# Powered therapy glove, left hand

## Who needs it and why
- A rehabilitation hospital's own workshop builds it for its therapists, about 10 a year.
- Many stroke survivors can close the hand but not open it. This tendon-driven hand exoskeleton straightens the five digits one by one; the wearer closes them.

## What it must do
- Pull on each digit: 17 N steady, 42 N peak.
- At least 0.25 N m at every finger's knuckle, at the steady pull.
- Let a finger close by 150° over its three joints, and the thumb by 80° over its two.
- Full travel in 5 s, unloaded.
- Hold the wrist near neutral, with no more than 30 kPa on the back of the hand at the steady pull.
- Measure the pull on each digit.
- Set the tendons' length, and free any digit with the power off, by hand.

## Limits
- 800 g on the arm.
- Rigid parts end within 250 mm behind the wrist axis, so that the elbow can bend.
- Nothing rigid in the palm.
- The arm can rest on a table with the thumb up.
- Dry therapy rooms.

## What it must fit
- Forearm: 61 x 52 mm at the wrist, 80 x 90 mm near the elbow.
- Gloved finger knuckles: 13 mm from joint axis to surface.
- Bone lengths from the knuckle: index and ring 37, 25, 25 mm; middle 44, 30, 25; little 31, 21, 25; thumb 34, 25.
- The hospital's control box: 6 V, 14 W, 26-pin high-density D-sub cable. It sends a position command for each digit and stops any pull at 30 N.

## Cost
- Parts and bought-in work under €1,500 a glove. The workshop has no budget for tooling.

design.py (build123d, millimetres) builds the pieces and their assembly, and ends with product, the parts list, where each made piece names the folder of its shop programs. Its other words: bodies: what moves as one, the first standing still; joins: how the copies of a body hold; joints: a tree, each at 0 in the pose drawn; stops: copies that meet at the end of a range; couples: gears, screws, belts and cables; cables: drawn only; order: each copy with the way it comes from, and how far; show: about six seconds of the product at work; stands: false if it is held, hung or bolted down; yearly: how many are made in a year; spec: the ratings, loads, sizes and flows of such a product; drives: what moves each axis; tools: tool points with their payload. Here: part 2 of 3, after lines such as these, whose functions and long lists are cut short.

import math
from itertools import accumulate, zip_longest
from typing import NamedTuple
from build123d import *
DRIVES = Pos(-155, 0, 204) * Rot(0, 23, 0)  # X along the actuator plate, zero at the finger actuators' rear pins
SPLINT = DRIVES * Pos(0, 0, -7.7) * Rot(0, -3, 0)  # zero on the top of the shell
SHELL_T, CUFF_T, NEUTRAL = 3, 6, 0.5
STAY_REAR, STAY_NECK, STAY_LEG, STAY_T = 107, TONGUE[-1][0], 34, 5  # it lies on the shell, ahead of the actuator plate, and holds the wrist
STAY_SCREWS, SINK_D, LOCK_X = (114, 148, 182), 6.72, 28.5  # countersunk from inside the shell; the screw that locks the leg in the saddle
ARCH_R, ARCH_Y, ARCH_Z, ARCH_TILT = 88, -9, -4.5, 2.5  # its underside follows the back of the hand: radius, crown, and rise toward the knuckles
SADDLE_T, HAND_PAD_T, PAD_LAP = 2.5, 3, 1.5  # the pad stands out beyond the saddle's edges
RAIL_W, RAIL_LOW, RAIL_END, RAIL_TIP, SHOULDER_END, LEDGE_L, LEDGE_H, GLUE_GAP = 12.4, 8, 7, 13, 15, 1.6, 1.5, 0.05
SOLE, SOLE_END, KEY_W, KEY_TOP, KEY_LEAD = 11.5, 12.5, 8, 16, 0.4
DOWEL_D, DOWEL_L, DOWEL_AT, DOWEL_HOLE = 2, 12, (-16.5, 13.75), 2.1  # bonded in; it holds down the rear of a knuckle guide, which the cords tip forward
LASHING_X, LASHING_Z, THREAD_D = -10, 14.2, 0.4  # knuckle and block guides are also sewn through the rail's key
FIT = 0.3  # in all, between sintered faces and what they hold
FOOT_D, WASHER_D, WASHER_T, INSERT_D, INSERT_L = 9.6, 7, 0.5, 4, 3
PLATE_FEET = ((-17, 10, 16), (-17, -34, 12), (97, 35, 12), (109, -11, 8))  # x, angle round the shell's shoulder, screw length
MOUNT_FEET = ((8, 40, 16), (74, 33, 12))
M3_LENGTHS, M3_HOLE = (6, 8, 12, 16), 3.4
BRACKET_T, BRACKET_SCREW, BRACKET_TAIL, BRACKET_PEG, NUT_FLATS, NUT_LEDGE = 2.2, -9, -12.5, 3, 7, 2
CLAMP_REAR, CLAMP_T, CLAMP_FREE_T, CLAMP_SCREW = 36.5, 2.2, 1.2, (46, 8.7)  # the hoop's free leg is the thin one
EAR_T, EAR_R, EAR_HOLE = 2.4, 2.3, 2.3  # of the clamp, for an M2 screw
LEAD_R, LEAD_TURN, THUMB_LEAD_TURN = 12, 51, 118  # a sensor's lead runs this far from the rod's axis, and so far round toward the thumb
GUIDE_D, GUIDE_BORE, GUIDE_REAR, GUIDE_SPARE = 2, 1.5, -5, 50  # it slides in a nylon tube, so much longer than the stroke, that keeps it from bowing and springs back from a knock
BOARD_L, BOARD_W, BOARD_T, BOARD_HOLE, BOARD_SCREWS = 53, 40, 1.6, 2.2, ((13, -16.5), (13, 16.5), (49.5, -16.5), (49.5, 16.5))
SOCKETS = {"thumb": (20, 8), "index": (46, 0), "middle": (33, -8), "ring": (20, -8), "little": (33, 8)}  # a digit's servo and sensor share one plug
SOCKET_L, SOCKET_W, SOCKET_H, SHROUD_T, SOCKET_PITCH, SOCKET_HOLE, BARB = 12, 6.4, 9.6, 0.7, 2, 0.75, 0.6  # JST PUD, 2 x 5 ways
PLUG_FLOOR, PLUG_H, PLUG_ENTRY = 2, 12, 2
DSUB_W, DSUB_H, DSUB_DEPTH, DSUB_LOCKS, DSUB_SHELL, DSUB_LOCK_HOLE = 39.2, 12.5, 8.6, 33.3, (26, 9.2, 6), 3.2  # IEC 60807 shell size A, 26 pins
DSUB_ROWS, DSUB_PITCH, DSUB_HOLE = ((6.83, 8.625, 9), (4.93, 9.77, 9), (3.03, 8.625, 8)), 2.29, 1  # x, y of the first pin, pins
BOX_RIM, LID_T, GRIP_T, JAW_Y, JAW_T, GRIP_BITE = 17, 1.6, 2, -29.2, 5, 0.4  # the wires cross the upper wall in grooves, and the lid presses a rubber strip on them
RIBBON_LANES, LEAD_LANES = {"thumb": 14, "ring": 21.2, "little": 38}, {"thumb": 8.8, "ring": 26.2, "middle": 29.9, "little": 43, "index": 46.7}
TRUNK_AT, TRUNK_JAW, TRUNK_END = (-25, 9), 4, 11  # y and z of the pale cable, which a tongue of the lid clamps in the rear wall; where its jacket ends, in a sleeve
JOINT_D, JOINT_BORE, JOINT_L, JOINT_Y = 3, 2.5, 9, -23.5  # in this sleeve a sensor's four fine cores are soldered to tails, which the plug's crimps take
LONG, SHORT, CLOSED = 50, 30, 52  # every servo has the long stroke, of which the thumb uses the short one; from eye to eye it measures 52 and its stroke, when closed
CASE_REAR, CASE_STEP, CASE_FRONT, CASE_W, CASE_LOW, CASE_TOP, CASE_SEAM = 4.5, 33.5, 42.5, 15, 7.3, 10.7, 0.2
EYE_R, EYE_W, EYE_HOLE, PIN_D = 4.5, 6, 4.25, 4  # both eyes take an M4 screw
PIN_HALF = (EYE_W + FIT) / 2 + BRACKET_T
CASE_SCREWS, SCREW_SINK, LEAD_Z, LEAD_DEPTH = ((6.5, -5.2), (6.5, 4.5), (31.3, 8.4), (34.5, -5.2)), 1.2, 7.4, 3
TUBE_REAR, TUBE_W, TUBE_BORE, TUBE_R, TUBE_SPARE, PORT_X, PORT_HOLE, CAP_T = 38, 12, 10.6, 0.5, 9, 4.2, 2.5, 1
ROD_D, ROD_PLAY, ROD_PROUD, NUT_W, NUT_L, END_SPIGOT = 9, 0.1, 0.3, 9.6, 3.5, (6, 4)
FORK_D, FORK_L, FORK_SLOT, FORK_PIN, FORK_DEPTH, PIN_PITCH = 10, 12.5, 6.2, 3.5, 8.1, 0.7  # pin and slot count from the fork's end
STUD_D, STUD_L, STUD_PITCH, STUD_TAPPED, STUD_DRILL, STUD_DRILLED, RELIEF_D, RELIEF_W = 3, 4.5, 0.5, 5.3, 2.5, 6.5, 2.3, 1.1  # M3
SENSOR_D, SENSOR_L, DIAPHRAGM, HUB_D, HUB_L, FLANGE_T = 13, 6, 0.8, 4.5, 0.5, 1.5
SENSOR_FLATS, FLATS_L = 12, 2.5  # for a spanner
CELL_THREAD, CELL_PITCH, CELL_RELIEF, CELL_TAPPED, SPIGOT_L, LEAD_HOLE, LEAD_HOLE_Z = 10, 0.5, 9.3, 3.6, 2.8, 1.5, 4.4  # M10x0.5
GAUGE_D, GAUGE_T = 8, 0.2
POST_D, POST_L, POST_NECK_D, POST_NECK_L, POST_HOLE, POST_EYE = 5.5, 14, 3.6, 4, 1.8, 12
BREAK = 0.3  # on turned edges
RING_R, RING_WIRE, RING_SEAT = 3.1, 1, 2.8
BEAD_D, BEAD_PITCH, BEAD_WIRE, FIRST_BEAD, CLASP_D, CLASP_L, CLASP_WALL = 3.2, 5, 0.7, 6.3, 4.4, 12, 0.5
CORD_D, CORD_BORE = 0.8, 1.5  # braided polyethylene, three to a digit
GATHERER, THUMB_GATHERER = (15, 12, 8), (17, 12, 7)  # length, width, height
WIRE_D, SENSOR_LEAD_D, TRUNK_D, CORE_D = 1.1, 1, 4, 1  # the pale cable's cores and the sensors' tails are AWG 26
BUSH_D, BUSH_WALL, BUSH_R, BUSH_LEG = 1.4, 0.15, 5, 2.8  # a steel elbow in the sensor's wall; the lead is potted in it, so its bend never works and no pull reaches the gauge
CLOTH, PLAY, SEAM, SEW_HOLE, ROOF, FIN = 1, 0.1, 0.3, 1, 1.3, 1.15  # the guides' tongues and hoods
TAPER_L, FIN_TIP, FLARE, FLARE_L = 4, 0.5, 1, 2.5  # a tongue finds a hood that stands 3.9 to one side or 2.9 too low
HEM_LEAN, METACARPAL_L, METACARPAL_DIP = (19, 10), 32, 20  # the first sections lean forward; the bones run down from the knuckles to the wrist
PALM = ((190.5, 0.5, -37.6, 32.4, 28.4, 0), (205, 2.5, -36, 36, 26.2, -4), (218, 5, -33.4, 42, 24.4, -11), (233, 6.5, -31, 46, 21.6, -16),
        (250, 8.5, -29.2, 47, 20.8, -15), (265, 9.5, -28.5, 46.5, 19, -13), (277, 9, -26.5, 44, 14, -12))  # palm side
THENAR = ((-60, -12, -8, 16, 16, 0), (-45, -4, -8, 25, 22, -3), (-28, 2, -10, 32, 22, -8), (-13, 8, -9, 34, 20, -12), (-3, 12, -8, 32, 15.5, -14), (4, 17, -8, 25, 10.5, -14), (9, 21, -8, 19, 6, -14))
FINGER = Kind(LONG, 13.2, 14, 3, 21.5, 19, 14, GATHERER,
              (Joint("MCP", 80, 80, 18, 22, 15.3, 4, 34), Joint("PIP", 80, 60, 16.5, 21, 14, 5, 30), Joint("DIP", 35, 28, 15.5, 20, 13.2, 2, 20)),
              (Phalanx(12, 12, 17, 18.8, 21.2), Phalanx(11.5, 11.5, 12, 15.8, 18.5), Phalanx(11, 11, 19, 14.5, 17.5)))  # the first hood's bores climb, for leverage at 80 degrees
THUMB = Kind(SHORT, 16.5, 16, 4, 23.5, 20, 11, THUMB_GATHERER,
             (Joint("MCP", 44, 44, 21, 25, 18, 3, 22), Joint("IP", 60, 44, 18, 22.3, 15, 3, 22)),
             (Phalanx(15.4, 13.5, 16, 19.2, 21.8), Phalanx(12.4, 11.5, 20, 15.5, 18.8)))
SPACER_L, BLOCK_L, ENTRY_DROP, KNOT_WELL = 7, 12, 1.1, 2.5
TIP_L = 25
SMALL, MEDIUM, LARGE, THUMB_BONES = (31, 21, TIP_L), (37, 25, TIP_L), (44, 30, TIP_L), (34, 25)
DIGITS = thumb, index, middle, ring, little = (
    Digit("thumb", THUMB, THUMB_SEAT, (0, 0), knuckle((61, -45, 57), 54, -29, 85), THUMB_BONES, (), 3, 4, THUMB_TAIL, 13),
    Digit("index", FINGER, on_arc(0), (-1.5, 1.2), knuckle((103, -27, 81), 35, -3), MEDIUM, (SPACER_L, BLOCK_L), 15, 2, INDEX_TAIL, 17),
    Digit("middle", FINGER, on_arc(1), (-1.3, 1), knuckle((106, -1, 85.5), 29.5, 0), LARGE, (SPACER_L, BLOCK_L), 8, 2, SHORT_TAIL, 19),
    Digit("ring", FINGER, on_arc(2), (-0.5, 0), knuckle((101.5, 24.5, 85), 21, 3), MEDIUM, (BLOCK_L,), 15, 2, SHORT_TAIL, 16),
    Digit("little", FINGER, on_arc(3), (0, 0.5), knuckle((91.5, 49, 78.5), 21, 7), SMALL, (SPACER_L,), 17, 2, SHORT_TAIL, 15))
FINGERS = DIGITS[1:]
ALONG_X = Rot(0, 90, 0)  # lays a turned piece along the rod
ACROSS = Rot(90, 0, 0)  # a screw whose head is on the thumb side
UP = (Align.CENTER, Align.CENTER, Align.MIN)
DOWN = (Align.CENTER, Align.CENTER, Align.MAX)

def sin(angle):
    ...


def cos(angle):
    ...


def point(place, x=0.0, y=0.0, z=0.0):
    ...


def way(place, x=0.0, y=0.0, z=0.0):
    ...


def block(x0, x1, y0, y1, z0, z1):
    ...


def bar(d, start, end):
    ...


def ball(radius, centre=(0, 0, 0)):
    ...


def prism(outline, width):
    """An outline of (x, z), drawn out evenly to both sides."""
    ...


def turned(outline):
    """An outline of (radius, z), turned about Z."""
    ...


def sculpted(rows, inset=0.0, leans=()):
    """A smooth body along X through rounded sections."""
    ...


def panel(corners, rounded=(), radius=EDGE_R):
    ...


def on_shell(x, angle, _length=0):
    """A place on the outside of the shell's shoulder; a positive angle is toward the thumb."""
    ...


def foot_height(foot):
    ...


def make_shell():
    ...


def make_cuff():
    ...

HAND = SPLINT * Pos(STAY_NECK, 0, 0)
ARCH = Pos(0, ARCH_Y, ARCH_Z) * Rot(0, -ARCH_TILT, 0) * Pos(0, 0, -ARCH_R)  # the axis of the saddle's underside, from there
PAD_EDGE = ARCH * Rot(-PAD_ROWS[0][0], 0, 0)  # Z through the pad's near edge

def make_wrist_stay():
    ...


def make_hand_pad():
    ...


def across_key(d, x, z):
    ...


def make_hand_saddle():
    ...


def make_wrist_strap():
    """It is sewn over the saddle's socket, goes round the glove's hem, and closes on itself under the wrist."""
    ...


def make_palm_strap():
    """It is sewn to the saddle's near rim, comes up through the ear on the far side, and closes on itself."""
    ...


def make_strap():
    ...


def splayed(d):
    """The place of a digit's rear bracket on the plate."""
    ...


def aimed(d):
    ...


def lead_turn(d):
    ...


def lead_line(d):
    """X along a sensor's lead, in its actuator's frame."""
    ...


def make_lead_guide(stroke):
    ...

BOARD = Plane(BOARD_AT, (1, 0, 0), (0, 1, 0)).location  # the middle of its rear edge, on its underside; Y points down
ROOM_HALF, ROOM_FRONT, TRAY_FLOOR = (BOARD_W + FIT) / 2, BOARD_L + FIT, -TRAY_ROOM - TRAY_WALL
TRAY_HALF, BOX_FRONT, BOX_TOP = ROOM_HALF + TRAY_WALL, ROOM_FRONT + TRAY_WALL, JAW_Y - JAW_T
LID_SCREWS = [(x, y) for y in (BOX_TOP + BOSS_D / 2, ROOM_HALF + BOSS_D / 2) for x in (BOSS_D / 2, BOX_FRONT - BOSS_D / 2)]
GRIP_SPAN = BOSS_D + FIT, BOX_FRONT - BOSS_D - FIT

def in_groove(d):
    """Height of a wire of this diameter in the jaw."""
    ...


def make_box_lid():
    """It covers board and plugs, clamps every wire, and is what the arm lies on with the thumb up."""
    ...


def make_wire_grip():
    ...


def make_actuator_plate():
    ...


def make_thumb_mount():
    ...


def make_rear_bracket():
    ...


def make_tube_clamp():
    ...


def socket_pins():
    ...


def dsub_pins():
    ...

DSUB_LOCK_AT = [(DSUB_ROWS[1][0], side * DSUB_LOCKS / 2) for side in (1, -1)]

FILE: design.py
def make_junction_board():
    digit_pins = [(x + u, y + v) for x, y in SOCKETS.values() for u, v in socket_pins()]
    with BuildPart() as board:
        with BuildSketch():
            Rectangle(BOARD_L, BOARD_W, align=(Align.MIN, Align.CENTER))
            for places, d in ((BOARD_SCREWS, BOARD_HOLE), (dsub_pins(), DSUB_HOLE), (DSUB_LOCK_AT, DSUB_LOCK_HOLE), (digit_pins, SOCKET_HOLE)):
                with Locations(*places):
                    Circle(d / 2, mode=Mode.SUBTRACT)
        extrude(amount=BOARD_T)
    return board.part


def make_base_connector():
    """Right-angle D-sub for the control box's cable, which screws to its two posts; it faces the elbow."""
    wide, high, deep = DSUB_SHELL
    with BuildPart() as dsub:
        Box(DSUB_DEPTH, DSUB_W, DSUB_H, align=(Align.MIN, Align.CENTER, Align.MIN))
        face = Plane.YZ * Pos(0, DSUB_H / 2)
        for wall, mode in ((0, Mode.ADD), (0.4, Mode.SUBTRACT)):
            with BuildSketch(face) as shell:
                Trapezoid(wide - 2 * wall, high - 2 * wall, 80, rotation=180)
                fillet(shell.vertices(), 2.6 - wall)
            extrude(amount=-deep, mode=mode)
        with BuildSketch(face), GridLocations(DSUB_LOCKS, 1, 2, 1):
            RegularPolygon(2.4, 6, major_radius=False)
            Circle(1.4, mode=Mode.SUBTRACT)  # 4-40 UNC
        extrude(amount=1 - deep)
        add([bar(0.6, (*at, -BOARD_T - 1.4), (*at, 0)) for at in dsub_pins()])
        add([bar(DSUB_LOCK_HOLE - 0.2, (*at, -BOARD_T - 1.4), (*at, 0)) for at in DSUB_LOCK_AT])
    return dsub.part


def make_digit_socket():
    half, ledge = SOCKET_W / 2, SOCKET_H - 3
    with BuildPart() as socket:
        Box(SOCKET_W, SOCKET_L, SOCKET_H, align=UP)
        with Locations((0, 0, PLUG_FLOOR)):
            Box(SOCKET_W - 2 * SHROUD_T, SOCKET_L - 2 * SHROUD_T, SOCKET_H, align=UP, mode=Mode.SUBTRACT)
        add(prism([(half, ledge), (half + BARB, ledge), (half, ledge + 1.5)], 3))  # the latch hooks under this
        add(block(-half, SHROUD_T + 0.6 - half, -0.5, 0.5, PLUG_FLOOR, SOCKET_H))  # the key
        add([bar(0.5, (*at, -BOARD_T - 1.4), (*at, 0)) for at in socket_pins()])
    return socket.part


def make_digit_plug():
    half, ledge, body_w = SOCKET_W / 2, SOCKET_H - 3, SOCKET_W - 2 * SHROUD_T - PLAY
    hook, arm = half + PLAY, half + BARB + PLAY
    with BuildPart() as housing:
        with Locations((0, 0, PLUG_FLOOR)):
            Box(body_w, SOCKET_L - 2 * SHROUD_T - PLAY, PLUG_H - PLUG_FLOOR, align=UP)
        add(block(-half, SHROUD_T + 0.7 - half, -0.6, 0.6, 0, SOCKET_H + PLAY), mode=Mode.SUBTRACT)
        add(prism([(0, PLUG_H), (0, PLUG_H - 0.8), (arm, PLUG_H - 0.8), (arm, ledge - 0.05), (hook, ledge - 0.05), (arm, ledge - 1.5), (arm + 0.6, ledge - 1.5), (arm + 0.6, PLUG_H)], 3))
        with BuildSketch(Plane.XY.offset(PLUG_H)):
            Rectangle(body_w - 1, SOCKET_L - 2.5)
        extrude(amount=-PLUG_ENTRY, mode=Mode.SUBTRACT)
    return housing.part


# ================================================================ linear servo: case and rod, each in two pieces for its two materials
def tube_front(stroke):
    return TUBE_REAR + stroke + TUBE_SPARE


def make_servo_case(stroke):
    front = tube_front(stroke)
    with BuildPart() as case:
        with BuildSketch(Plane.XZ) as side:
            Polygon((CASE_REAR, -CASE_LOW), (CASE_FRONT, -CASE_LOW), (CASE_FRONT, CASE_LOW), (CASE_STEP + 1, CASE_LOW), (CASE_STEP, CASE_TOP), (CASE_REAR, CASE_TOP), align=None)
        extrude(amount=CASE_W / 2, both=True)
        chamfer(case.edges().filter_by(Axis.X), 0.4)
        with BuildSketch(Plane.XZ):  # the seam between its halves
            add(side.sketch_local)
            offset(amount=-CASE_SEAM, mode=Mode.SUBTRACT)
        extrude(amount=CASE_SEAM / 2, both=True, mode=Mode.SUBTRACT)
        with BuildSketch(Plane.XZ):
            Circle(EYE_R)
            Rectangle(CASE_REAR + 0.5, 2 * EYE_R, align=(Align.MIN, Align.CENTER))
            Circle(EYE_HOLE / 2, mode=Mode.SUBTRACT)
        extrude(amount=EYE_W / 2, both=True)
        add(block(CASE_REAR, CASE_REAR + LEAD_DEPTH, -4, 4, LEAD_Z - 0.8, LEAD_Z + 0.8), mode=Mode.SUBTRACT)  # the lead's way out
        heads = [Pos(x, SCREW_SINK - CASE_W / 2, z) * ACROSS for x, z in CASE_SCREWS]
        add([place * bar(3, (0, 0, 0), (0, 0, SCREW_SINK)) for place in heads], mode=Mode.SUBTRACT)
        add([place * make_screw(1.4, 2, 2.6, 1.1, 0) for place in heads])
        with BuildSketch(Plane.YZ.offset(CASE_FRONT)):
            Rectangle(TUBE_BORE, TUBE_BORE)
        extrude(amount=front - CASE_FRONT)
        with BuildSketch(Plane.YZ.offset(front)):
            RectangleRounded(TUBE_W, TUBE_W, TUBE_R)
        extrude(amount=CAP_T)
        with BuildSketch(Plane.YZ.offset(TUBE_REAR)):
            Rectangle(NUT_W + ROD_PLAY, NUT_W + ROD_PLAY)
        extrude(amount=stroke + NUT_L, mode=Mode.SUBTRACT)
        add(bar(ROD_D + ROD_PLAY, (CASE_FRONT, 0, 0), (front + CAP_T, 0, 0)), mode=Mode.SUBTRACT)
    return case.part


def make_tube(stroke):
    with BuildPart() as tube:
        with BuildSketch(Plane.YZ.offset(CASE_FRONT)):
            RectangleRounded(TUBE_W, TUBE_W, TUBE_R)
            Rectangle(TUBE_BORE, TUBE_BORE, mode=Mode.SUBTRACT)
        extrude(amount=tube_front(stroke) - CASE_FRONT)
        with BuildSketch(Plane.XZ), Locations((tube_front(stroke) - PORT_X, 0)):
            Circle(PORT_HOLE / 2)
        extrude(amount=TUBE_W, both=True, mode=Mode.SUBTRACT)
    return tube.part


def make_rod(stroke):
    tip = tube_front(stroke) + CAP_T + ROD_PROUD
    with BuildPart() as rod:
        with BuildSketch(Plane.YZ.offset(TUBE_REAR)):
            RectangleRounded(NUT_W, NUT_W, 1)
        extrude(amount=NUT_L)
        add(bar(ROD_D, (TUBE_REAR, 0, 0), (tip, 0, 0)))
        add(bar(END_SPIGOT[0], (tip - END_SPIGOT[1], 0, 0), (tip, 0, 0)), mode=Mode.SUBTRACT)
    return rod.part


def make_rod_end(stroke):
    tip, eye = tube_front(stroke) + CAP_T + ROD_PROUD, CLOSED + stroke
    with BuildPart() as end:
        with BuildSketch(Plane.XZ), Locations((eye, 0)):
            Circle(EYE_R)
            Rectangle(eye - tip, 2 * EYE_R, align=(Align.MAX, Align.CENTER))
            Circle(EYE_HOLE / 2, mode=Mode.SUBTRACT)
        extrude(amount=EYE_W / 2, both=True)
        add(bar(ROD_D - 0.2, (tip, 0, 0), (eye + EYE_R, 0, 0)), mode=Mode.INTERSECT)
        add(bar(END_SPIGOT[0], (tip - END_SPIGOT[1], 0, 0), (tip, 0, 0)))
    return end.part


# ================================================================ sensor and tendon
def tapped_m3():
    """A blind M3 hole below z = 0."""
    tip = STUD_DRILL / 2 / math.tan(math.radians(59))
    return turned([(0, 0), (0, -STUD_DRILLED - tip), (STUD_DRILL / 2, -STUD_DRILLED), (STUD_DRILL / 2, -STUD_TAPPED), (STUD_D / 2, -STUD_TAPPED), (STUD_D / 2, 0)])


def stud_m3():
    """An M3 stud above z = 0, with its thread relief."""
    return turned([(0, 0), (RELIEF_D / 2, 0), (RELIEF_D / 2, RELIEF_W), (STUD_D / 2, RELIEF_W), (STUD_D / 2, STUD_L - BREAK), (STUD_D / 2 - BREAK, STUD_L), (0, STUD_L)])


FORK_END = -FLANGE_T - FORK_L


def make_adapter():
    """A fork for the rod's eye; its flange and spigot close the sensor. A blade in the slot holds it while the sensor is screwed on."""
    with BuildPart() as adapter:
        Cylinder(SENSOR_D / 2, FLANGE_T, align=DOWN)
        chamfer(adapter.edges().filter_by(GeomType.CIRCLE), BREAK)
        Cylinder(FORK_D / 2, -FORK_END, align=DOWN)
        chamfer(adapter.edges().sort_by(Axis.Z)[0], BREAK)
        Cylinder(CELL_RELIEF / 2, RELIEF_W, align=UP)
        with Locations((0, 0, RELIEF_W)):
            Cylinder(CELL_THREAD / 2, SPIGOT_L - RELIEF_W, align=UP)
        chamfer(adapter.edges().sort_by(Axis.Z)[-1], BREAK)
        with Locations((0, 0, FORK_END)):
            Box(FORK_D, FORK_SLOT, FORK_DEPTH, align=UP, mode=Mode.SUBTRACT)
        add(bar(PIN_D, (0, -FORK_D, FORK_END + FORK_PIN), (0, FORK_D, FORK_END + FORK_PIN)), mode=Mode.SUBTRACT)  # M4
    return adapter.part


def make_sensor_body():
    with BuildPart() as body:
        Cylinder(SENSOR_D / 2, SENSOR_L, align=UP)
        chamfer(body.edges().filter_by(GeomType.CIRCLE), BREAK)
        with Locations(*[(0, side * (SENSOR_FLATS + 1) / 2, SENSOR_L) for side in (1, -1)]):
            Box(SENSOR_D, 1, FLATS_L, align=DOWN, mode=Mode.SUBTRACT)
        with Locations((0, 0, SENSOR_L)):
            Cylinder(HUB_D / 2, HUB_L, align=UP)
        add(Pos(0, 0, SENSOR_L + HUB_L) * stud_m3())
        Cylinder((CELL_THREAD - CELL_PITCH) / 2, SENSOR_L - DIAPHRAGM, align=UP, mode=Mode.SUBTRACT)
        Cylinder(CELL_THREAD / 2, CELL_TAPPED, align=UP, mode=Mode.SUBTRACT)
        add(bar(LEAD_HOLE, (0, 0, LEAD_HOLE_Z), (-SENSOR_D, 0, LEAD_HOLE_Z)), mode=Mode.SUBTRACT)
    return body.part


def make_gauge():
    with BuildPart() as gauge:
        Cylinder(GAUGE_D / 2, GAUGE_T, align=DOWN)
    return gauge.part


def make_lead_bush():
    """It leaves the sensor along Z, and turns back along the rod."""
    with BuildPart() as elbow:
        with BuildLine(Plane.XZ) as path:
            FilletPolyline((0, 0), (0, BUSH_LEG + BUSH_R), (-BUSH_R - BUSH_LEG, BUSH_LEG + BUSH_R), radius=BUSH_R)
        with BuildSketch():
            Circle(BUSH_D / 2)
            Circle(BUSH_D / 2 - BUSH_WALL, mode=Mode.SUBTRACT)
        sweep(path=path.line)
    return elbow.part


def make_chain_post():
    with BuildPart() as post:
        Cylinder(POST_D / 2, POST_L - POST_NECK_L, align=UP)
        chamfer(post.edges().filter_by(GeomType.CIRCLE), BREAK)
        Cylinder(POST_NECK_D / 2, POST_L, align=UP)
        chamfer(post.edges().sort_by(Axis.Z)[-1], BREAK)
        add(Rot(180, 0, 0) * tapped_m3(), mode=Mode.SUBTRACT)
        add(bar(POST_HOLE, (0, -POST_D, POST_EYE), (0, POST_D, POST_EYE)), mode=Mode.SUBTRACT)
    return post.part


def make_ring():
    with BuildPart() as wire:
        Torus(RING_R, RING_WIRE / 2)
    return wire.part


def capsule(d, start, end):
    with BuildPart() as body:
        with BuildSketch():
            with Locations(((start + end) / 2, 0)):
                SlotOverall(end - start, d)
            split(bisect_by=Plane.XZ)
        revolve(axis=Axis.X)
    return body.part


def make_coupling():
    end = FIRST_BEAD + CLASP_D / 2
    with BuildPart() as coupling:
        add(capsule(CLASP_D, 1.5, end))
        with BuildSketch(Plane.XZ):
            with Locations((0.2, 0)):
                Circle(2.1)
                Circle(0.85, mode=Mode.SUBTRACT)
        extrude(amount=1, both=True)
        add(capsule(CLASP_D - 2 * CLASP_WALL, 2.2, end - CLASP_WALL), mode=Mode.SUBTRACT)
        add(block(4, end, -0.45, 0.45, -CLASP_D, 0.45), mode=Mode.SUBTRACT)
        add(bar(BEAD_D - 0.2, (4.2, 0, 0), (4.2, 0, -CLASP_D)), mode=Mode.SUBTRACT)  # the end bead snaps in here
    return coupling.part


def make_clasp():
    rear, front = -CLASP_D / 2, CLASP_L - CLASP_D / 2
    with BuildPart() as clasp:
        add(capsule(CLASP_D, rear, front))
        add(capsule(CLASP_D - 2 * CLASP_WALL, rear + CLASP_WALL, front - CLASP_WALL), mode=Mode.SUBTRACT)
        add(block(rear, 3, -0.45, 0.45, -CLASP_D, 0.45), mode=Mode.SUBTRACT)
        add(bar(BEAD_D, (3, 0, 0), (3, 0, -CLASP_D)), mode=Mode.SUBTRACT)  # any bead goes in here, and the spare ones hang out
        add(bar(2.2, (front - 2, 0, 0), (front, 0, 0)), mode=Mode.SUBTRACT)
    return clasp.part


def held_bead(digit):
    return FIRST_BEAD + (digit.beads + 1) * BEAD_PITCH


def make_chain(digit):
    beads = [Vector(FIRST_BEAD + k * BEAD_PITCH, 0, 0) for k in range(digit.beads + 2)]
    for swing, lean in digit.tail:
        beads.append(beads[-1] + Vector(sin(lean), -cos(lean) * sin(swing), -cos(lean) * cos(swing)) * BEAD_PITCH)
    with BuildPart() as chain:
        add([ball(BEAD_D / 2, centre) for centre in beads])
        add([bar(BEAD_WIRE, a + (b - a) * 0.25, a + (b - a) * 0.75) for a, b in zip(beads, beads[1:])])
    return chain.part


def make_gatherer(size):
    length, width, high = size
    with BuildPart() as gatherer:
        with BuildSketch(Plane.YZ):
            RectangleRounded(width, high, high / 2 - 0.6)
        extrude(amount=length)
        fillet(gatherer.edges().group_by(Axis.X)[0] + gatherer.edges().group_by(Axis.X)[-1], 1)
        if size == GATHERER:
            with Locations((3.5, 0, 0)):
                Cylinder(2.2, high / 2 + 1.8, align=UP)  # a knob to slide it by
            fillet(gatherer.edges().sort_by(Axis.Z)[-1], 0.8)
        with BuildSketch(Plane.YZ):
            SlotOverall(3.4, 1.8)
        with BuildSketch(Plane.YZ.offset(length)):
            SlotOverall(width - 4.4, 1.8)
        loft(mode=Mode.SUBTRACT)
    return gatherer.part


def make_ribbon_tape():
    with BuildPart() as tape:
        with BuildSketch(Plane.YZ):
            SlotOverall(len(RIBBON) * WIRE_D + 1.2, WIRE_D + 1.4)
            offset(amount=-0.3, mode=Mode.SUBTRACT)
        extrude(amount=2.5, both=True)
    return tape.part


def make_sleeve(bore, outside, length):
    with BuildPart() as sleeve:
        with BuildSketch(Plane.YZ):
            Circle(outside / 2)
            Circle(bore / 2, mode=Mode.SUBTRACT)
        extrude(amount=length / 2, both=True)
    return sleeve.part


# ================================================================ glove: one bought glove, parted where the wearer's joints bend it
def crease(joint, radius, inset, width):
    """The room that the next part of the digit sweeps through."""
    half, back = joint.full / 2, PLAY + inset
    corner = (-back - radius * math.tan(math.radians(half)) - inset * 0.4, -radius)
    far = (corner[0] + 40 * cos(joint.full), corner[1] - 40 * sin(joint.full))
    return prism([(-back, 30), (-back, 0), corner, far, (60, far[1]), (60, 30)], width)


def ridge_length(digit):
    return digit.kind.knuckle + sum(digit.blocks) + digit.kind.entry


def make_glove_hand():
    def skin(inset):
        palm = [*PALM[:-1], (PALM[-1][0] - inset, *PALM[-1][1:])]
        thenar = [(THENAR[0][0] + inset, *THENAR[0][1:]), *THENAR[1:-1], (THENAR[-1][0] - inset, *THENAR[-1][1:])]
        with BuildPart() as body:
            add(SPLINT * sculpted(palm, inset, HEM_LEAN))
            add(thumb.base * sculpted(thenar, inset))
            for d in DIGITS:
                radius, (dip, length) = d.kind.ridge - inset, (0, ridge_length(d)) if d is thumb else (METACARPAL_DIP, METACARPAL_L)
                add(d.base * Rot(0, -dip, 0) * capsule(2 * radius, -length - radius, radius + 1))
            for d in DIGITS:
                add(d.base * crease(d.kind.joints[0], d.kind.phalanges[0].rear + 0.3, inset, 2 * (d.kind.ridge + 0.4 + inset)), mode=Mode.SUBTRACT)
        return body.faces().sort_by_distance(point(SPLINT, *PALM[0][:3]))

    (mouth, *outside), (opening, *lining) = skin(0), skin(CLOTH)
    hem = Face(mouth.outer_wire(), [opening.outer_wire()])
    with BuildPart() as hand:
        add(Solid(Shell([*outside, hem, *lining])))
        add([d.base * ball(d.kind.ridge - CLOTH - PLAY / 2) for d in DIGITS], mode=Mode.SUBTRACT)
    return hand.part


def sleeve_radius(phalanx, length, x):
    return phalanx.rear + (phalanx.front - phalanx.rear) * x / length


def make_glove_part(kind, k, length):
    phalanx, joint, last = kind.phalanges[k], kind.joints[k], k == len(kind.joints) - 1
    gusset = (kind.phalanges[k - 1].front if k else kind.ridge) - CLOTH - 2 * PLAY
    straight = length - phalanx.front if last else length

    def skin(inset):
        rear, front, slant = phalanx.rear - inset, phalanx.front - inset, math.tan(math.radians(joint.full / 2))
        with BuildPart() as body:
            with BuildSketch():
                with BuildLine():
                    Polyline((straight, -front), (0, -rear), (0, 0), (length - inset, 0))
                    if last:
                        ThreePointArc((length - inset, 0), (straight + front * cos(45), -front * sin(45)), (straight, -front))
                    else:
                        Polyline((length - inset, 0), (length + 1, 0), (length + 1, -front), (straight, -front))
                make_face()
            revolve(axis=Axis.X)
            add(prism([(PLAY + inset, 20), (-1, 20), (-1, -20), (PLAY + 1.3 * inset + 20 * slant, -20), (PLAY + inset, 0)], 40), mode=Mode.SUBTRACT)
            if not last:
                add(Pos(length, 0, 0) * crease(kind.joints[k + 1], 18, inset, 40), mode=Mode.SUBTRACT)
            add(ball(gusset - inset))
        return body.part

    with BuildPart() as part:
        add(skin(0))
        add(skin(CLOTH), mode=Mode.SUBTRACT)
        add(Rot(0, -joint.full / 5, 0) * bar(1.4 * gusset, (0, 0, 0), (-20, 0, 0)), mode=Mode.SUBTRACT)  # open toward the hand
        if not last:
            add(ball(phalanx.front - CLOTH - PLAY / 2, (length, 0, 0)), mode=Mode.SUBTRACT)
    return part.part


# ================================================================ guides
def funnel(half, high):
    """The lead-in at both cheeks of a hood."""
    return Solid.extrude(panel([(0, half + FLARE), (0, -half - FLARE), (FLARE_L, -half), (FLARE_L, half)]), (0, 0, high))


def guide(kind, rear, front, tops, cords, seats, hood=None, nose=None, mouth=False, anchor=False, stitches=(0.2, 0.8), keyed=False):
    """A guide from x = rear to front. tops, cords and seats: heights at both ends. hood: the joint at its rear end; nose: the joint at its front end.
    stitches: where along its foot it is sewn to the glove. keyed: it stands on one of the saddle's rails instead."""
    half, strands = kind.width / 2, [k * kind.pitch for k in (-1, 0, 1)]
    tongue = 2 * (kind.pitch + FIN) + CORD_BORE
    low = SOLE if keyed else math.sqrt(min(seats) ** 2 - (half - 0.9) ** 2)
    seat_at = lambda x: seats[0] + (seats[1] - seats[0]) * (x - rear) / (front - rear)
    foot = (rear + (hood.setback if hood else 0), front - (nose.setback if nose else 0))
    with BuildPart() as body:
        with BuildSketch(Plane.XZ):
            under_rear = [(rear, hood.under), (foot[0] - 1, hood.under)] if hood else []
            under_front = [(foot[1] + 1, nose.under), (front, nose.under)] if nose else []
            Polygon(*under_rear, (foot[0], low), (-SOLE_END if keyed and nose else foot[1], low), *under_front, (front, tops[1]), (rear, tops[0]), align=None)
        extrude(amount=half, both=True)
        crown = body.faces().sort_by(Axis.Z)[-1]
        fillet([e for e in crown.edges() if abs(e.center().Y) > 1], 1)
        if keyed:
            add(block(rear, FIT - RAIL_END if nose else front, -(KEY_W + PLAY) / 2, (KEY_W + PLAY) / 2, 0, KEY_TOP + GLUE_GAP), mode=Mode.SUBTRACT)
        else:
            add(ALONG_X * turned([(0, rear - 1), (seat_at(rear - 1), rear - 1), (seat_at(front + 1), front + 1), (0, front + 1)]), mode=Mode.SUBTRACT)
        for y in strands:
            slope = (cords[1] - cords[0]) / (front - rear)
            add(bar(CORD_BORE, (rear - 1, y, cords[0] - slope), (front + 1, y, cords[1] + slope)), mode=Mode.SUBTRACT)
        if mouth:  # rounded, for cords that arrive at a slant
            fillet(body.faces().sort_by(Axis.X)[0].edges().filter_by(lambda e: e.is_closed), (kind.pitch - CORD_BORE - 0.8) / 2)
        if hood:  # takes the tongue of the guide behind; its face butts on that guide when the joint is straight
            radius = hood.peak - ROOF
            pocket = bar(2 * radius, (0, -tongue / 2 - SEAM, 0), (0, tongue / 2 + SEAM, 0)) & block(-1, radius * sin(hood.tongue) + SEAM, -half, half, 0, 30)
            add(Pos(rear, 0, 0) * pocket, mode=Mode.SUBTRACT)
            add(Pos(rear, 0, hood.under - 1) * funnel(tongue / 2 + SEAM, radius - hood.under + 0.9), mode=Mode.SUBTRACT)
        if nose:  # a grooved sector about the joint's axis keeps the cords' leverage and hides the gap
            rim, floor, edge = nose.peak - ROOF - SEAM, nose.arm - CORD_BORE / 2, tongue / 2
            grooves = [corner for y in strands for corner in ((y - CORD_BORE / 2, rim), (y - CORD_BORE / 2, floor), (y + CORD_BORE / 2, floor), (y + CORD_BORE / 2, rim))]
            section = Face(Wire.make_polygon([(front, y, z) for y, z in ((-edge, nose.under), (-edge, rim), *grooves, (edge, rim), (edge, nose.under))]))
            add(Solid.revolve(section, nose.tongue, Axis((front, 0, 0), (0, 1, 0))))
            tip = Pos(front, 0, 0) * Rot(0, nose.tongue, 0)  # the fins slope down and the outer ones run out, so that the tip finds the hood again after a full grasp
            add(tip * prism([(-TAPER_L, rim + 1), (-TAPER_L, math.sqrt(rim ** 2 - TAPER_L ** 2) + 0.05), (0.1, floor + FIN_TIP), (0.1, rim + 1)], 2 * half), mode=Mode.SUBTRACT)
            wedge = prism([(-TAPER_L, edge + 0.1), (0.1, kind.pitch - CORD_BORE / 2 - 0.1), (0.1, edge + 0.1)], 10)
            add([tip * Pos(0, 0, nose.arm) * Rot(side, 0, 0) * wedge for side in (90, -90)], mode=Mode.SUBTRACT)
        if anchor:  # the three cords are knotted together in this well
            with BuildSketch(Plane.YZ.offset(front)):
                with Locations((0, cords[1])):
                    SlotOverall(2 * kind.pitch + 3, 3)
            extrude(amount=-KNOT_WELL, mode=Mode.SUBTRACT)
        span = foot[1] - foot[0] - (KNOT_WELL if anchor else 0)
        for x in (foot[0] + span * f for f in stitches if not keyed):  # slant down through each flank, for the thread
            for side in (1, -1):
                add(bar(SEW_HOLE, (x, side * (half + 0.5), seat_at(x) + 0.9), (x, side * (half - 3.5), seat_at(x) - 1.4)), mode=Mode.SUBTRACT)
    return body.part


def make_entry_guide(kind):
    """The thumb's cords lift its mouth, so it has three stitches a flank, the first right behind the mouth."""
    arm, drop = kind.joints[0].arm, ENTRY_DROP if kind is FINGER else -0.6
    return guide(kind, 0, kind.entry - SEAM, (kind.back - drop, kind.back), (arm, arm), (kind.ridge, kind.ridge), mouth=True, stitches=(0.14, 0.42, 0.85), keyed=kind is FINGER)


def make_plain_guide(length):
    arm = FINGER.joints[0].arm
    with BuildPart() as plain:
        add(guide(FINGER, 0, length - SEAM, (FINGER.back, FINGER.back), (arm, arm), (FINGER.ridge, FINGER.ridge), keyed=True))
        if length == BLOCK_L:
            add(across_key(SEW_HOLE, (length - SEAM) / 2, LASHING_Z), mode=Mode.SUBTRACT)
    return plain.part


def make_knuckle_guide(kind):
    """On a finger, the cords press its front on the key's tip (135 N at stall, with the knuckle bent right down), and the dowel holds its rear (95 N)."""
    joint = kind.joints[0]
    with BuildPart() as pulley:
        add(guide(kind, -kind.knuckle, 0, (kind.back, joint.peak), (joint.arm, joint.arm), (kind.ridge, kind.ridge), nose=joint, keyed=kind is FINGER))
        if kind is FINGER:
            add([across_key(DOWEL_HOLE, *DOWEL_AT), across_key(SEW_HOLE, LASHING_X, LASHING_Z)], mode=Mode.SUBTRACT)
    return pulley.part


def make_hood_guide(kind, k, length):
    joint, phalanx, last = kind.joints[k], kind.phalanges[k], k == len(kind.joints) - 1
    seats = phalanx.rear, sleeve_radius(phalanx, length - phalanx.front if last else length, phalanx.hood)
    return guide(kind, 0, phalanx.hood, (joint.peak, phalanx.top), (joint.arm, phalanx.cord), seats, hood=joint, anchor=last)


def make_nose_guide(kind, k, length):
    joint, phalanx = kind.joints[k + 1], kind.phalanges[k]
    rear = phalanx.hood + SEAM
    return guide(kind, rear, length, (phalanx.top, joint.peak), (phalanx.cord, joint.arm), (sleeve_radius(phalanx, length, rear), phalanx.front), nose=joint)


# ================================================================ standard parts
def make_screw(d, length, head, high, socket):
    """Button or pan head; z = 0 under the head."""
    with BuildPart() as screw:
        with BuildSketch(Plane.XZ):
            with BuildLine():
                Polyline((0.22 * head, high), (0, high), (0, -length), (0.38 * d, -length), (d / 2, 0.12 * d - length), (d / 2, 0), (head / 2, 0), (head / 2, 0.15 * high))
                RadiusArc((head / 2, 0.15 * high), (0.22 * head, high), -0.55 * head)
            make_face()
        revolve(axis=Axis.Z)
        with BuildSketch(Plane.XY.offset(high)):
            if socket:
                RegularPolygon(socket / 2, 6, major_radius=False)
            else:
                Rectangle(0.5 * head, 0.12 * head)
                Rectangle(0.12 * head, 0.5 * head)
        extrude(amount=-0.6 * high, mode=Mode.SUBTRACT)
    return screw.part


def make_set_screw(d, length, socket):
    """z = 0 at its top face."""
    with BuildPart() as screw:
        Cylinder(d / 2, length, align=DOWN)
        chamfer(screw.edges().sort_by(Axis.Z)[0], 0.12 * d)
        with BuildSketch():
            RegularPolygon(socket / 2, 6, major_radius=False)
        extrude(amount=-d, mode=Mode.SUBTRACT)
    return screw.part

def make_sunk_screw(d, length, head, socket):
    """z = 0 at its top face."""
    with BuildPart() as screw:
        add(turned([(0, 0), (0, -length), (0.4 * d, -length), (d / 2, 0.1 * d - length), (d / 2, (d - head) / 2), (head / 2, 0)]))
        with BuildSketch():
            RegularPolygon(socket / 2, 6, major_radius=False)
        extrude(amount=-0.44 * d, mode=Mode.SUBTRACT)
    return screw.part


def make_dowel():
    with BuildPart() as dowel:
        Cylinder(DOWEL_D / 2, DOWEL_L, align=UP)
        chamfer(dowel.edges().filter_by(GeomType.CIRCLE), 0.2)
    return dowel.part


def make_bush(bore, outside, length, align=DOWN):
    """An insert, or a washer."""
    with BuildPart() as bush:
        Cylinder(outside / 2, length, align=align)
        Cylinder(bore / 2, length, align=align, mode=Mode.SUBTRACT)
    return bush.part


def make_pin_nut():
    with BuildPart() as nut:
        with BuildSketch():
            RegularPolygon(NUT_FLATS / 2, 6, major_radius=False, rotation=30)
            Circle(2, mode=Mode.SUBTRACT)
        extrude(amount=3.2)
        add(turned([(2, 3.2), (3.3, 3.2), (2.8, 5), (2, 5)]))  # the nylon ring
    return nut.part


def drive(d):
    return DRIVES * aimed(d)


def bracket_seat(d):
    return DRIVES * splayed(d)


def rod(d, x=0.0):
    return drive(d) * Pos(d.out + x, 0, 0)


def rod_eye(d):
    return rod(d, CLOSED + LONG)


def flange(d):
    """The joint between adapter and sensor."""
    return rod_eye(d) * Pos(-FORK_END - FORK_PIN, 0, 0)


def sensor(d):
    """Z points the way that the lead leaves; the rod's end can be turned in the rod to set this."""
    return flange(d) * lead_turn(d)


def lead_bush(d):
    return sensor(d) * Pos(LEAD_HOLE_Z, 0, LEAD_R - BUSH_R - BUSH_LEG)


def lead_guide(d):
    return drive(d) * lead_line(d) * Pos(GUIDE_REAR, 0, 0)


def post(d):
    return flange(d) * Pos(SENSOR_L + HUB_L, 0, 0)


def entry(d):
    return d.base * Pos(-ridge_length(d), 0, 0)


def tendon(d, up=Vector(0, 0, 1)):
    """From the ring straight to the mouth of the entry guide."""
    start = point(post(d), POST_EYE + RING_SEAT + RING_R)
    run = (point(entry(d), z=d.kind.joints[0].arm) - start).normalized()
    return Plane(start, run, up - run * up.dot(run)).location


def clasp(d):
    return tendon(d) * Pos(held_bead(d), 0, 0) * Rot(-d.tail[0][0], 0, 0)


def gatherer(d):
    span = (point(entry(d), z=d.kind.joints[0].arm) - tendon(d).position).length
    return tendon(d, way(d.base, z=1)) * Pos(span - d.gap - d.kind.gatherer[0], 0, 0) * Rot(-80 if d is thumb else 0, 0, 0)


def flexion(d, k):
    return d.kind.joints[k].share * d.out / d.kind.stroke


def bone(d, k):
    return (bone(d, k - 1) * Pos(d.bones[k - 1], 0, 0) if k else d.base) * Rot(0, flexion(d, k), 0)


def plain_guides(length):
    return [entry(d) * Pos(d.kind.entry + sum(d.blocks[:k]), 0, 0) for d in FINGERS for k, size in enumerate(d.blocks) if size == length]


def foot_screws(length):
    return [SPLINT * on_shell(*f) * Pos(0, 0, foot_height(f) + WASHER_T) for f in PLATE_FEET + MOUNT_FEET if f[2] == length]


def sized(bones):
    return [d for d in FINGERS if d.bones == bones]


BOX = DRIVES * BOARD
ON_BOARD = BOX * Pos(0, 0, BOARD_T)


def socket(d):
    return ON_BOARD * Pos(*SOCKETS[d.name], 0)


def lead_joint(d):
    return BOX * Pos(LEAD_LANES[d.name], JOINT_Y, in_groove(SENSOR_LEAD_D)) * Rot(0, 0, 90)


# ================================================================ leads, cords and threads
TAPE = DRIVES * Plane((-24, -8, 44), (-10.5, 4, 16), (0, 4, -1)).location
RIBBON_TAPE = DRIVES * Plane((-15, 29, 18.5), (-14, 2, 3), (2, 3.2, 7.2)).location  # on the ring finger's ribbon
SPLICE = DRIVES * Plane((-54, 7, 66), (-6, 8, -1), (0, 1, 8)).location
BOOT = DRIVES * Plane((-62, 37, -1), (0, 2, -3), (1, 0, 0)).location  # on the pale cable
BREAKOUT = BOX * Pos(TRUNK_END, *TRUNK_AT)  # here the pale cable parts again, for the plugs of index and middle finger
SPLICE_L, BOOT_L = 9, 18
DROP_R = 4  # a wire turns down into its plug at this radius
RIBBON = ("black", "red", "white", "#4a2a8a", "#1f4fa8", "#1c7a6a")  # ground, supply, servo pulse, position, voltage command, current command
LIVE_WIRES = 4  # a ribbon's last two are parked
BRIDGE = ("red", "black", "green", "white")  # a sensor's supply and signal
LOOPS = {  # (x, y, z, twist) of each actuator's ribbon
    "thumb": ((-4, -46, 12, 5), (-12, -42, 18, 15), (-26, -30, 20, 10), (-40, -5, 5, 0), (-45, 25, 1, 0), (-35, 48, 1, 0), (-17, 57, 2, -5), (-9, 65.5, 0.5, -5)),
    "index": ((-3, -18, 18.5, 5), (-10, -16.5, 20, 30), (-16, -13, 30, 65), (-24, -8.7, 44, 85), (-37, -4.5, 60, 85), (-46, -0.5, 66, 70)),
    "middle": ((-3.5, 3, 19, 5), (-9.5, 0, 23, 30), (-16.5, -7.5, 31.5, 70), (-24, -7.3, 44, 85), (-37, -3, 60, 90), (-45, -0.5, 66, 80)),
    "ring": ((-4, 27.5, 14.5, 0), (-15, 29, 18.5, 0), (-28, 31, 19, 0), (-35.5, 34, 8, 0), (-36, 40, -7, 0), (-29.5, 52, -7.5, 0), (-17.5, 58, -1.5, -5), (-4, 64, 3, -10)),
    "little": ((-4, 46.5, 2, 15), (-11, 53.5, 2, 20), (-8, 61, 1, 25), (3, 64, 3, 35), (13, 65, 2, 60))}
LEAD_LOOPS = {  # each sensor's lead, from its tube to the box, with more slack than the rod can still take
    "thumb": ((-21, -47, -3), (-29, -43, 8), (-29, -31, 14), (-23, -17, 15), (-26, -2, 6), (-47, 14, -6), (-47, 38, -11), (-22, 54, 0), (-15, 64, 2)),
    "index": ((-20, -27, 18), (-38, -24, 13), (-39, -16, 6), (-24, -2, 7), (-26, 12, 6), (-42, 26, -4), (-42, 42, -8), (-12, 57, 0), (20, 67, 2)),
    "middle": ((-16, -4, 20), (-43, 3, 6), (-50, 20, -8), (-41, 40, -10), (-12, 56, 1), (3, 65, 2)),
    "ring": ((-16, 19, 16), (-42, 23, 4), (-46, 34, -6), (-36, 46, -5), (-13, 57, 0), (-1, 65, 2)),
    "little": ((-14, 40, 7), (-38, 43, -1), (-38, 53, -5), (-10, 60, -1), (16, 67, 2))}
CREST_X = -35
STITCH_R, PIPING_D, PALE = 1.7, 0.8, "#efe9df"
CORD_ENDS = {"thumb": ((-2, -3.5, -1), (-8, -4.5, -3), (-14, -4.5, -7), (-8, -4.5, -14)), "middle": ((0, -3, 1), (1, -3, 5), (-2, -2, 11)), "ring": ((-2, -3.5, 1), (-8, -4.5, 3))}
TRUNK_DOWN, TRUNK_ROUND = ((-64, 22, 58), (-63, 28, 28)), ((-58, 50, -17),)  # before and after the boot
GLOVE_SEAM = ((16.5, -34.5, -21), (26, -38, -23), (31.5, -38.5, -23.5), (40, -38.5, -23), (50, -38.5, -22), (59.5, -39.3, -21), (73, -40.2, -21))  # piping along the glove's back panel


def stop(body, place, at=(0, 0, 0), heading=(1, 0, 0)):
    return [body, [round(v, 2) for v in point(place, *at)], [round(v, 3) for v in way(place, *heading)]]


def through(first, places, last):
    """A smooth run between two stops, by way of (body, point) pairs."""
    spots = [Vector(first[1]), *(p for _, p in places), Vector(last[1])]
    turns = [(b - a).normalized() * (c - b).length + (c - b).normalized() * (b - a).length for a, b, c in zip(spots, spots[1:], spots[2:])]
    return [first, *(stop(body, Pos(p), heading=turn) for (body, p), turn in zip(places, turns)), last]


def through_jaw(x, d, end=JAW_Y):
    return [stop("frame", BOX, (x, y, in_groove(d)), (0, 1, 0)) for y in (BOX_TOP, end)]


def quarter(body, place, start, heading, toward, radius):
    """The stops round a square bend."""
    return [stop(body, place, start + (heading * sin(a) + toward * (1 - cos(a))) * radius, heading * cos(a) + toward * sin(a)) for a in (0, 45, 90)]


def into_plug(d, pin, source):
    """From the last stop in the box, level over the plugs, and down into one way of a digit's plug."""
    (x, y), down = socket_pins()[pin], Vector(0, 0, -1)
    seen, radius = point(socket(d).inverse(), *source[1]), DROP_R + 0.15 * (y + 2 * SOCKET_PITCH)
    run, mouth = Vector(x - seen.X, y - seen.Y, 0).normalized(), Vector(x, y, PLUG_H - 0.8)
    return [*quarter("frame", socket(d), mouth - (run + down) * radius, run, down, radius), stop("frame", socket(d), (x, y, PLUG_H - PLUG_ENTRY), down)]


def ribbon_wire(d, k):
    offset = (k - 2.5) * WIRE_D
    start = [stop("frame", drive(d), (x, offset, LEAD_Z), (-1, 0, 0)) for x in (CASE_REAR + LEAD_DEPTH, CASE_REAR - 0.5)]
    if d.name in RIBBON_LANES:
        end = through_jaw(RIBBON_LANES[d.name] + offset, WIRE_D, SOCKETS[d.name][1] - BOARD_W / 2)
        end += into_plug(d, k, end[-1])
    else:
        end = [stop("frame", SPLICE, (x, (0.6 if d is index else -0.6), offset * 0.8)) for x in (-SPLICE_L / 2, 0)]
    centres = [point(drive(d), CASE_REAR, 0, LEAD_Z), *(point(DRIVES, *p[:3]) for p in LOOPS[d.name]), Vector(end[0][1])]
    places, flat = [], way(drive(d), y=1)
    for before, centre, after, (*_, twist) in zip(centres, centres[1:], centres[2:], LOOPS[d.name]):
        run = ((centre - before).normalized() + (after - centre).normalized()).normalized()
        flat = (flat - run * run.dot(flat)).normalized()
        places.append(("frame", centre + (flat * cos(twist) + flat.cross(run) * sin(twist)) * offset))
    return {"d": WIRE_D, "finish": f"{RIBBON[k]} plastic", "through": [start[0], *through(start[1], places, end[0]), *end[1:]]}


def trunk():
    """The pale cable: four cores each for the servos of index and middle finger, whose parked wires end in the splice."""
    down, back = ([("frame", point(DRIVES, *p)) for p in spots] for spots in (TRUNK_DOWN, TRUNK_ROUND))
    run = [stop("frame", SPLICE), *through(stop("frame", SPLICE, (SPLICE_L / 2, 0, 0)), down, stop("frame", BOOT, (-BOOT_L / 2, 0, 0))), stop("frame", BOOT),
           *through(stop("frame", BOOT, (BOOT_L / 2, 0, 0)), back, stop("frame", BOX, (-TRUNK_D, *TRUNK_AT))), stop("frame", BREAKOUT)]
    return {"d": TRUNK_D, "finish": "#cfc8bc plastic", "through": run}


def trunk_core(d, k):
    (y, z), x = TRUNK_AT, SOCKETS[d.name][0]
    aside, up = CORE_D * (k % 2 + (-1.5 if d is index else 0.5)), CORE_D * (k // 2 - 0.5)
    risen = stop("frame", BOX, (x - 5 - aside, -1 - ROOM_HALF, BOARD_T + PLUG_H - 0.5 + up), (0.8, 1, 1))
    run = [stop("frame", BOX, (along, y + aside, z + up)) for along in (TRUNK_END, x - 14)]
    return {"d": CORE_D, "finish": f"{RIBBON[k]} plastic", "through": [*run, risen, *into_plug(d, k, risen)]}


def sensor_lead(d):
    """Potted in its elbow, it runs straight back through its tube; the loop behind the plate takes up the stroke, and the box's jaw holds its far end."""
    body, elbow, reach = f"{d.name} rod", lead_bush(d), BUSH_LEG + BUSH_R
    out, back = Vector(0, 0, 1), Vector(-1, 0, 0)
    start = [stop(body, elbow, -out, out), *quarter(body, elbow, out * BUSH_LEG, out, back, BUSH_R), stop(body, elbow, (out + back) * reach, back)]
    tube = [stop("frame", lead_guide(d), (x, 0, 0), (-1, 0, 0)) for x in (LONG + GUIDE_SPARE, 0)]
    loop = [(f"{d.name} gatherer" if p[0] < CREST_X else "frame", point(DRIVES, *p)) for p in LEAD_LOOPS[d.name]]
    end = through_jaw(LEAD_LANES[d.name], SENSOR_LEAD_D, JOINT_Y)
    return {"d": SENSOR_LEAD_D, "finish": "#d8d2c8 plastic", "through": [*start, tube[0], *through(tube[1], loop, end[0]), end[1]]}


def sensor_tail(d, k):
    run = [stop("frame", lead_joint(d), (x, CORE_D * (0.5 - k % 2), CORE_D * (k // 2 - 0.5))) for x in (0, JOINT_L / 2)]
    return {"d": CORE_D, "finish": f"{BRIDGE[k]} plastic", "through": [*run, *into_plug(d, len(RIBBON) + k, run[-1])]}


def thread_run(d, colour, run):
    return {"d": d, "finish": f"{colour} fabric", "through": run}


def rim_stitch(angle, x):
    """Up through pad and saddle, over the saddle's rim, and down again."""
    hole = HAND * ARCH * Rot(-angle, 0, 0) * Pos(x, 0, ARCH_R + SADDLE_T) * Rot(0, 0, 15)
    up, out = Vector(0, 0, 1), Vector(0, -1, 0)
    over = [*quarter("frame", hole, Vector(), up, out, STITCH_R), *quarter("frame", hole, (up + out) * STITCH_R, out, -up, STITCH_R)[1:]]
    return thread_run(THREAD_D, PALE, [stop("frame", hole, -up * SADDLE_T, up), *over, stop("frame", hole, out * 2 * STITCH_R - up * SADDLE_T, -up)])


def lashing(d, x):
    """Through guide and key, and round under the rail."""
    under = max(RAIL_LOW, RAIL_TIP + (x + RAIL_END) * math.tan(math.radians(METACARPAL_DIP))) - THREAD_D
    radius, half, down, run = 3.25 * THREAD_D, FINGER.width / 2 + 1.5 * THREAD_D, Vector(0, 0, -1), []
    for side, z in ((1, LASHING_Z), (-1, under)):
        across = Vector(0, side, 0)
        run += quarter("frame", d.base, Vector(x, side * (half - radius), z), across, down * side, radius)
        run += quarter("frame", d.base, Vector(x, side * half, (under if side > 0 else LASHING_Z) + side * radius), down * side, -across, radius)[1:]
    return thread_run(THREAD_D, PALE, [*run, run[0]])


def glove_seam():
    first, *spots, last = [point(HAND, *p) for p in GLOVE_SEAM]
    return thread_run(PIPING_D, "#242226", through(stop("frame", Pos(first), heading=spots[0] - first), [("frame", p) for p in spots], stop("frame", Pos(last), heading=last - spots[-1])))


def part_name(d, k):
    return f"{d.name} {(('proximal', 'distal') if d is thumb else ('proximal', 'middle', 'distal'))[k]}"


def cord(d, side):
    kind, y, (length, width, _) = d.kind, side * d.kind.pitch, d.kind.gatherer
    bundle = (0.45 * side, 0.26 if side else -0.52)
    run = [stop(f"{d.name} rod", tendon(d), (held_bead(d) + x, *bundle)) for x in (CLASP_L - 5, CLASP_L - 2)]
    run += [stop(f"{d.name} gatherer", gatherer(d), (x, side * spread, 0)) for x, spread in ((0, 0.85), (length, (width - 6.3) / 2))]
    run += [stop("frame", d.base, (x, y, kind.joints[0].arm)) for x in (-ridge_length(d), 0)]
    for k, (joint, phalanx) in enumerate(zip(kind.joints, kind.phalanges)):
        fall = (1, 0, (phalanx.cord - joint.arm) / phalanx.hood)
        run.append(stop(part_name(d, k), bone(d, k), (1, y, joint.arm + fall[2]), fall))
        if joint is kind.joints[-1]:
            run.append(stop(part_name(d, k), bone(d, k), (phalanx.hood - 1, y, phalanx.cord - fall[2]), fall))
        else:
            run.append(stop(part_name(d, k), bone(d, k), (phalanx.hood, y, phalanx.cord)))
            run.append(stop(part_name(d, k), bone(d, k), (d.bones[k], y, kind.joints[k + 1].arm)))
    return thread_run(CORD_D, PALE, run)


def cord_end(d):
    """What is left beyond the knot at the clasp."""
    start = stop(f"{d.name} rod", tendon(d), (held_bead(d) + CLASP_L - 1, 0, 0), (0.3, -1, 0))
    *spots, before, end = [point(tendon(d), held_bead(d) + CLASP_L + x, y, z) for x, y, z in CORD_ENDS.get(d.name, CORD_ENDS["ring"])]
    return thread_run(CORD_D, PALE, through(start, [(start[0], p) for p in (*spots, before)], stop(start[0], Pos(end), heading=end - before)))


if __name__ == "__main__":
    m3_insert, m2_insert, washer = make_bush(3, INSERT_D, INSERT_L), make_bush(2, 3, INSERT_L), make_bush(3.2, WASHER_D, WASHER_T, UP)
    m3 = {length: make_screw(3, length, 5.7, 1.65, 2) for length in M3_LENGTHS}
    m2, pin, pin_nut, fork_pin = make_screw(2, 5, 4, 1.6, 0), make_screw(PIN_D, 16, 7.6, 2.2, 2.5), make_pin_nut(), make_set_screw(PIN_D, FORK_D, 2)
    bracket, clamp, digit_socket, digit_plug, splice = make_rear_bracket(), make_tube_clamp(), make_digit_socket(), make_digit_plug(), make_sleeve(6.4, 7.2, SPLICE_L)
    stay_screw, dowel, long_guide, joint_sleeve = make_sunk_screw(3, SHELL_T + STAY_T, SINK_D, 2), make_dowel(), make_lead_guide(LONG), make_sleeve(JOINT_BORE, JOINT_D, JOINT_L)
    long_case, long_tube, long_rod, long_end = make_servo_case(LONG), make_tube(LONG), make_rod(LONG), make_rod_end(LONG)
    adapter, sensor_body, gauge, elbow = make_adapter(), make_sensor_body(), make_gauge(), make_lead_bush()
    chain_post, wire_ring, coupling, chain_clasp, chain = make_chain_post(), make_ring(), make_coupling(), make_clasp(), make_chain(middle)
    finger_gatherer, entry_guide, knuckle_guide = make_gatherer(GATHERER), make_entry_guide(FINGER), make_knuckle_guide(FINGER)
    spacer_guide, block_guide = make_plain_guide(SPACER_L), make_plain_guide(BLOCK_L)
    hoods, fingertip = [make_hood_guide(FINGER, k, MEDIUM[k]) for k in range(3)], make_glove_part(FINGER, 2, TIP_L)
    noses = {(bones, k): make_nose_guide(FINGER, k, bones[k]) for bones in (SMALL, MEDIUM, LARGE) for k in (0, 1)}
    sleeves = {(bones, k): make_glove_part(FINGER, k, bones[k]) for bones in (SMALL, MEDIUM, LARGE) for k in (0, 1)}
    assembly = Compound(children=[
        SPLINT * make_shell(),  # Splint shell-1
        SPLINT * make_cuff(),  # Cuff-1
        SPLINT * make_wrist_stay(),  # Wrist stay-1
        *[SPLINT * Pos(x, 0, -SHELL_T) * Rot(180, 0, 0) * stay_screw for x in STAY_SCREWS],  # Stay screw
        SPLINT * make_strap(),  # Strap-1
        HAND * make_hand_saddle(),  # Hand saddle-1
        HAND * PAD_EDGE * make_hand_pad(),  # Hand pad-1
        HAND * Pos(LOCK_X, 0, STAY_T) * m3[8],  # Lock screw-1
        HAND * make_wrist_strap(),  # Wrist strap-1
        HAND * make_palm_strap(),  # Palm strap-1
        DRIVES * make_actuator_plate(),  # Actuator plate-1
        drive(thumb) * make_thumb_mount(),  # Thumb mount-1
        BOX * make_junction_board(),  # Junction board-1
        ON_BOARD * make_base_connector(),  # Base connector-1
        *[socket(d) * digit_socket for d in DIGITS],  # Digit socket
        *[socket(d) * digit_plug for d in DIGITS],  # Digit plug
        *[ON_BOARD * Pos(*at, 0) * m2 for at in BOARD_SCREWS],  # Board screw
        *[lead_joint(d) * joint_sleeve for d in DIGITS],  # Lead joint
        BOX * make_box_lid(),  # Box lid-1
        BOX * Pos(sum(GRIP_SPAN) / 2, BOX_TOP + JAW_T / 2, BOX_RIM) * make_wire_grip(),  # Wire grip-1
        *[BOX * Pos(*at, BOX_RIM + GRIP_T) * m2 for at in LID_SCREWS],  # Lid screw
        *[SPLINT * on_shell(*f) * m3_insert for f in PLATE_FEET + MOUNT_FEET],  # M3 insert
        *[bracket_seat(d) * Pos(BRACKET_SCREW, 0, -CASE_LOW) * m3_insert for d in DIGITS],  # M3 insert
        HAND * Pos(LOCK_X, 0, 0) * m3_insert,  # M3 insert
        *[drive(d) * Pos(*CLAMP_SCREW, -CASE_LOW) * m2_insert for d in DIGITS],  # M2 insert
        *[BOX * Pos(*at, 0) * m2_insert for at in BOARD_SCREWS],  # M2 insert
        *[BOX * Pos(*at, BOX_RIM) * m2_insert for at in LID_SCREWS],  # M2 insert
        *[SPLINT * on_shell(*f) * Pos(0, 0, foot_height(f)) * washer for f in PLATE_FEET + MOUNT_FEET],  # Washer
        *[bracket_seat(d) * Pos(BRACKET_SCREW, 0, BRACKET_T - CASE_LOW) * m3[6] for d in DIGITS],  # Screw M3x6
        *[place * m3[8] for place in foot_screws(8)],  # Screw M3x8
        *[place * m3[12] for place in foot_screws(12)],  # Screw M3x12
        *[place * m3[16] for place in foot_screws(16)],  # Screw M3x16
        *[bracket_seat(d) * bracket for d in DIGITS],  # Rear bracket
        *[bracket_seat(d) * Pos(0, -PIN_HALF, 0) * ACROSS * pin for d in DIGITS],  # Pin screw
        *[bracket_seat(d) * Pos(0, PIN_HALF, 0) * Rot(-90, 0, 30) * pin_nut for d in DIGITS],  # Pin nut
        *[drive(d) * clamp for d in DIGITS],  # Tube clamp
        *[drive(d) * Pos(*CLAMP_SCREW, EAR_T - CASE_LOW) * m2 for d in DIGITS],  # Clamp screw
        *[drive(d) * long_case for d in DIGITS],  # Long servo case
        *[drive(d) * long_tube for d in DIGITS],  # Long tube
        *[rod(d) * long_rod for d in DIGITS],  # Long rod
        *[rod(d) * long_end for d in DIGITS],  # Long rod end
        *[flange(d) * ALONG_X * adapter for d in DIGITS],  # Rod adapter
        *[rod_eye(d) * Pos(0, -FORK_D / 2, 0) * ACROSS * fork_pin for d in DIGITS],  # Fork pin
        *[sensor(d) * ALONG_X * sensor_body for d in DIGITS],  # Sensor body
        *[sensor(d) * Pos(SENSOR_L - DIAPHRAGM, 0, 0) * ALONG_X * gauge for d in DIGITS],  # Strain gauge
        *[lead_bush(d) * elbow for d in DIGITS],  # Lead bush
        *[lead_guide(d) * long_guide for d in DIGITS],  # Long lead guide
        *[post(d) * ALONG_X * chain_post for d in DIGITS],  # Chain post
        *[post(d) * Pos(POST_EYE + RING_SEAT, 0, 0) * wire_ring for d in DIGITS],  # Ring
        *[tendon(d, way(drive(d), z=1)) * coupling for d in DIGITS],  # Chain coupling
        tendon(thumb) * make_chain(thumb),  # Thumb chain-1
        tendon(index) * make_chain(index),  # Index chain-1
        *[tendon(d) * chain for d in FINGERS[1:]],  # Finger chain
        *[clasp(d) * chain_clasp for d in DIGITS],  # Clasp
        gatherer(thumb) * make_gatherer(THUMB_GATHERER),  # Thumb gatherer-1
        *[gatherer(d) * finger_gatherer for d in FINGERS],  # Gatherer
        TAPE * make_sleeve(7.6, 8.2, 8),  # Harness tape-1
        RIBBON_TAPE * make_ribbon_tape(),  # Ribbon tape-1
        *[place * splice for place in (SPLICE, BREAKOUT)],  # Splice sleeve
        BOOT * make_sleeve(TRUNK_D + 0.1, 5.6, BOOT_L),  # Cable boot-1
        make_glove_hand(),  # Glove-1
        bone(thumb, 0) * make_glove_part(THUMB, 0, THUMB_BONES[0]),  # Glove thumb-1
        bone(thumb, 1) * make_glove_part(THUMB, 1, THUMB_BONES[1]),  # Glove thumb tip-1
        *[bone(d, 0) * sleeves[SMALL, 0] for d in sized(SMALL)],  # Glove proximal S
        *[bone(d, 0) * sleeves[MEDIUM, 0] for d in sized(MEDIUM)],  # Glove proximal M
        *[bone(d, 0) * sleeves[LARGE, 0] for d in sized(LARGE)],  # Glove proximal L
        *[bone(d, 1) * sleeves[SMALL, 1] for d in sized(SMALL)],  # Glove middle S
        *[bone(d, 1) * sleeves[MEDIUM, 1] for d in sized(MEDIUM)],  # Glove middle M
        *[bone(d, 1) * sleeves[LARGE, 1] for d in sized(LARGE)],  # Glove middle L
        *[bone(d, 2) * fingertip for d in FINGERS],  # Glove fingertip
        entry(thumb) * make_entry_guide(THUMB),  # Thumb entry guide-1
        thumb.base * make_knuckle_guide(THUMB),  # Thumb knuckle guide-1
        bone(thumb, 0) * make_hood_guide(THUMB, 0, THUMB_BONES[0]),  # Thumb hood guide-1
        bone(thumb, 0) * make_nose_guide(THUMB, 0, THUMB_BONES[0]),  # Thumb nose guide-1
        bone(thumb, 1) * make_hood_guide(THUMB, 1, THUMB_BONES[1]),  # Thumb tip anchor-1
        *[entry(d) * entry_guide for d in FINGERS],  # Entry guide
        *[place * spacer_guide for place in plain_guides(SPACER_L)],  # Spacer guide
        *[place * block_guide for place in plain_guides(BLOCK_L)],  # Block guide
        *[d.base * knuckle_guide for d in FINGERS],  # Knuckle guide
        *[d.base * Pos(DOWEL_AT[0], DOWEL_L / 2, DOWEL_AT[1]) * ACROSS * dowel for d in FINGERS],  # Dowel
        *[bone(d, 0) * hoods[0] for d in FINGERS],  # Proximal hood guide
        *[bone(d, 0) * noses[SMALL, 0] for d in sized(SMALL)],  # Proximal nose guide S
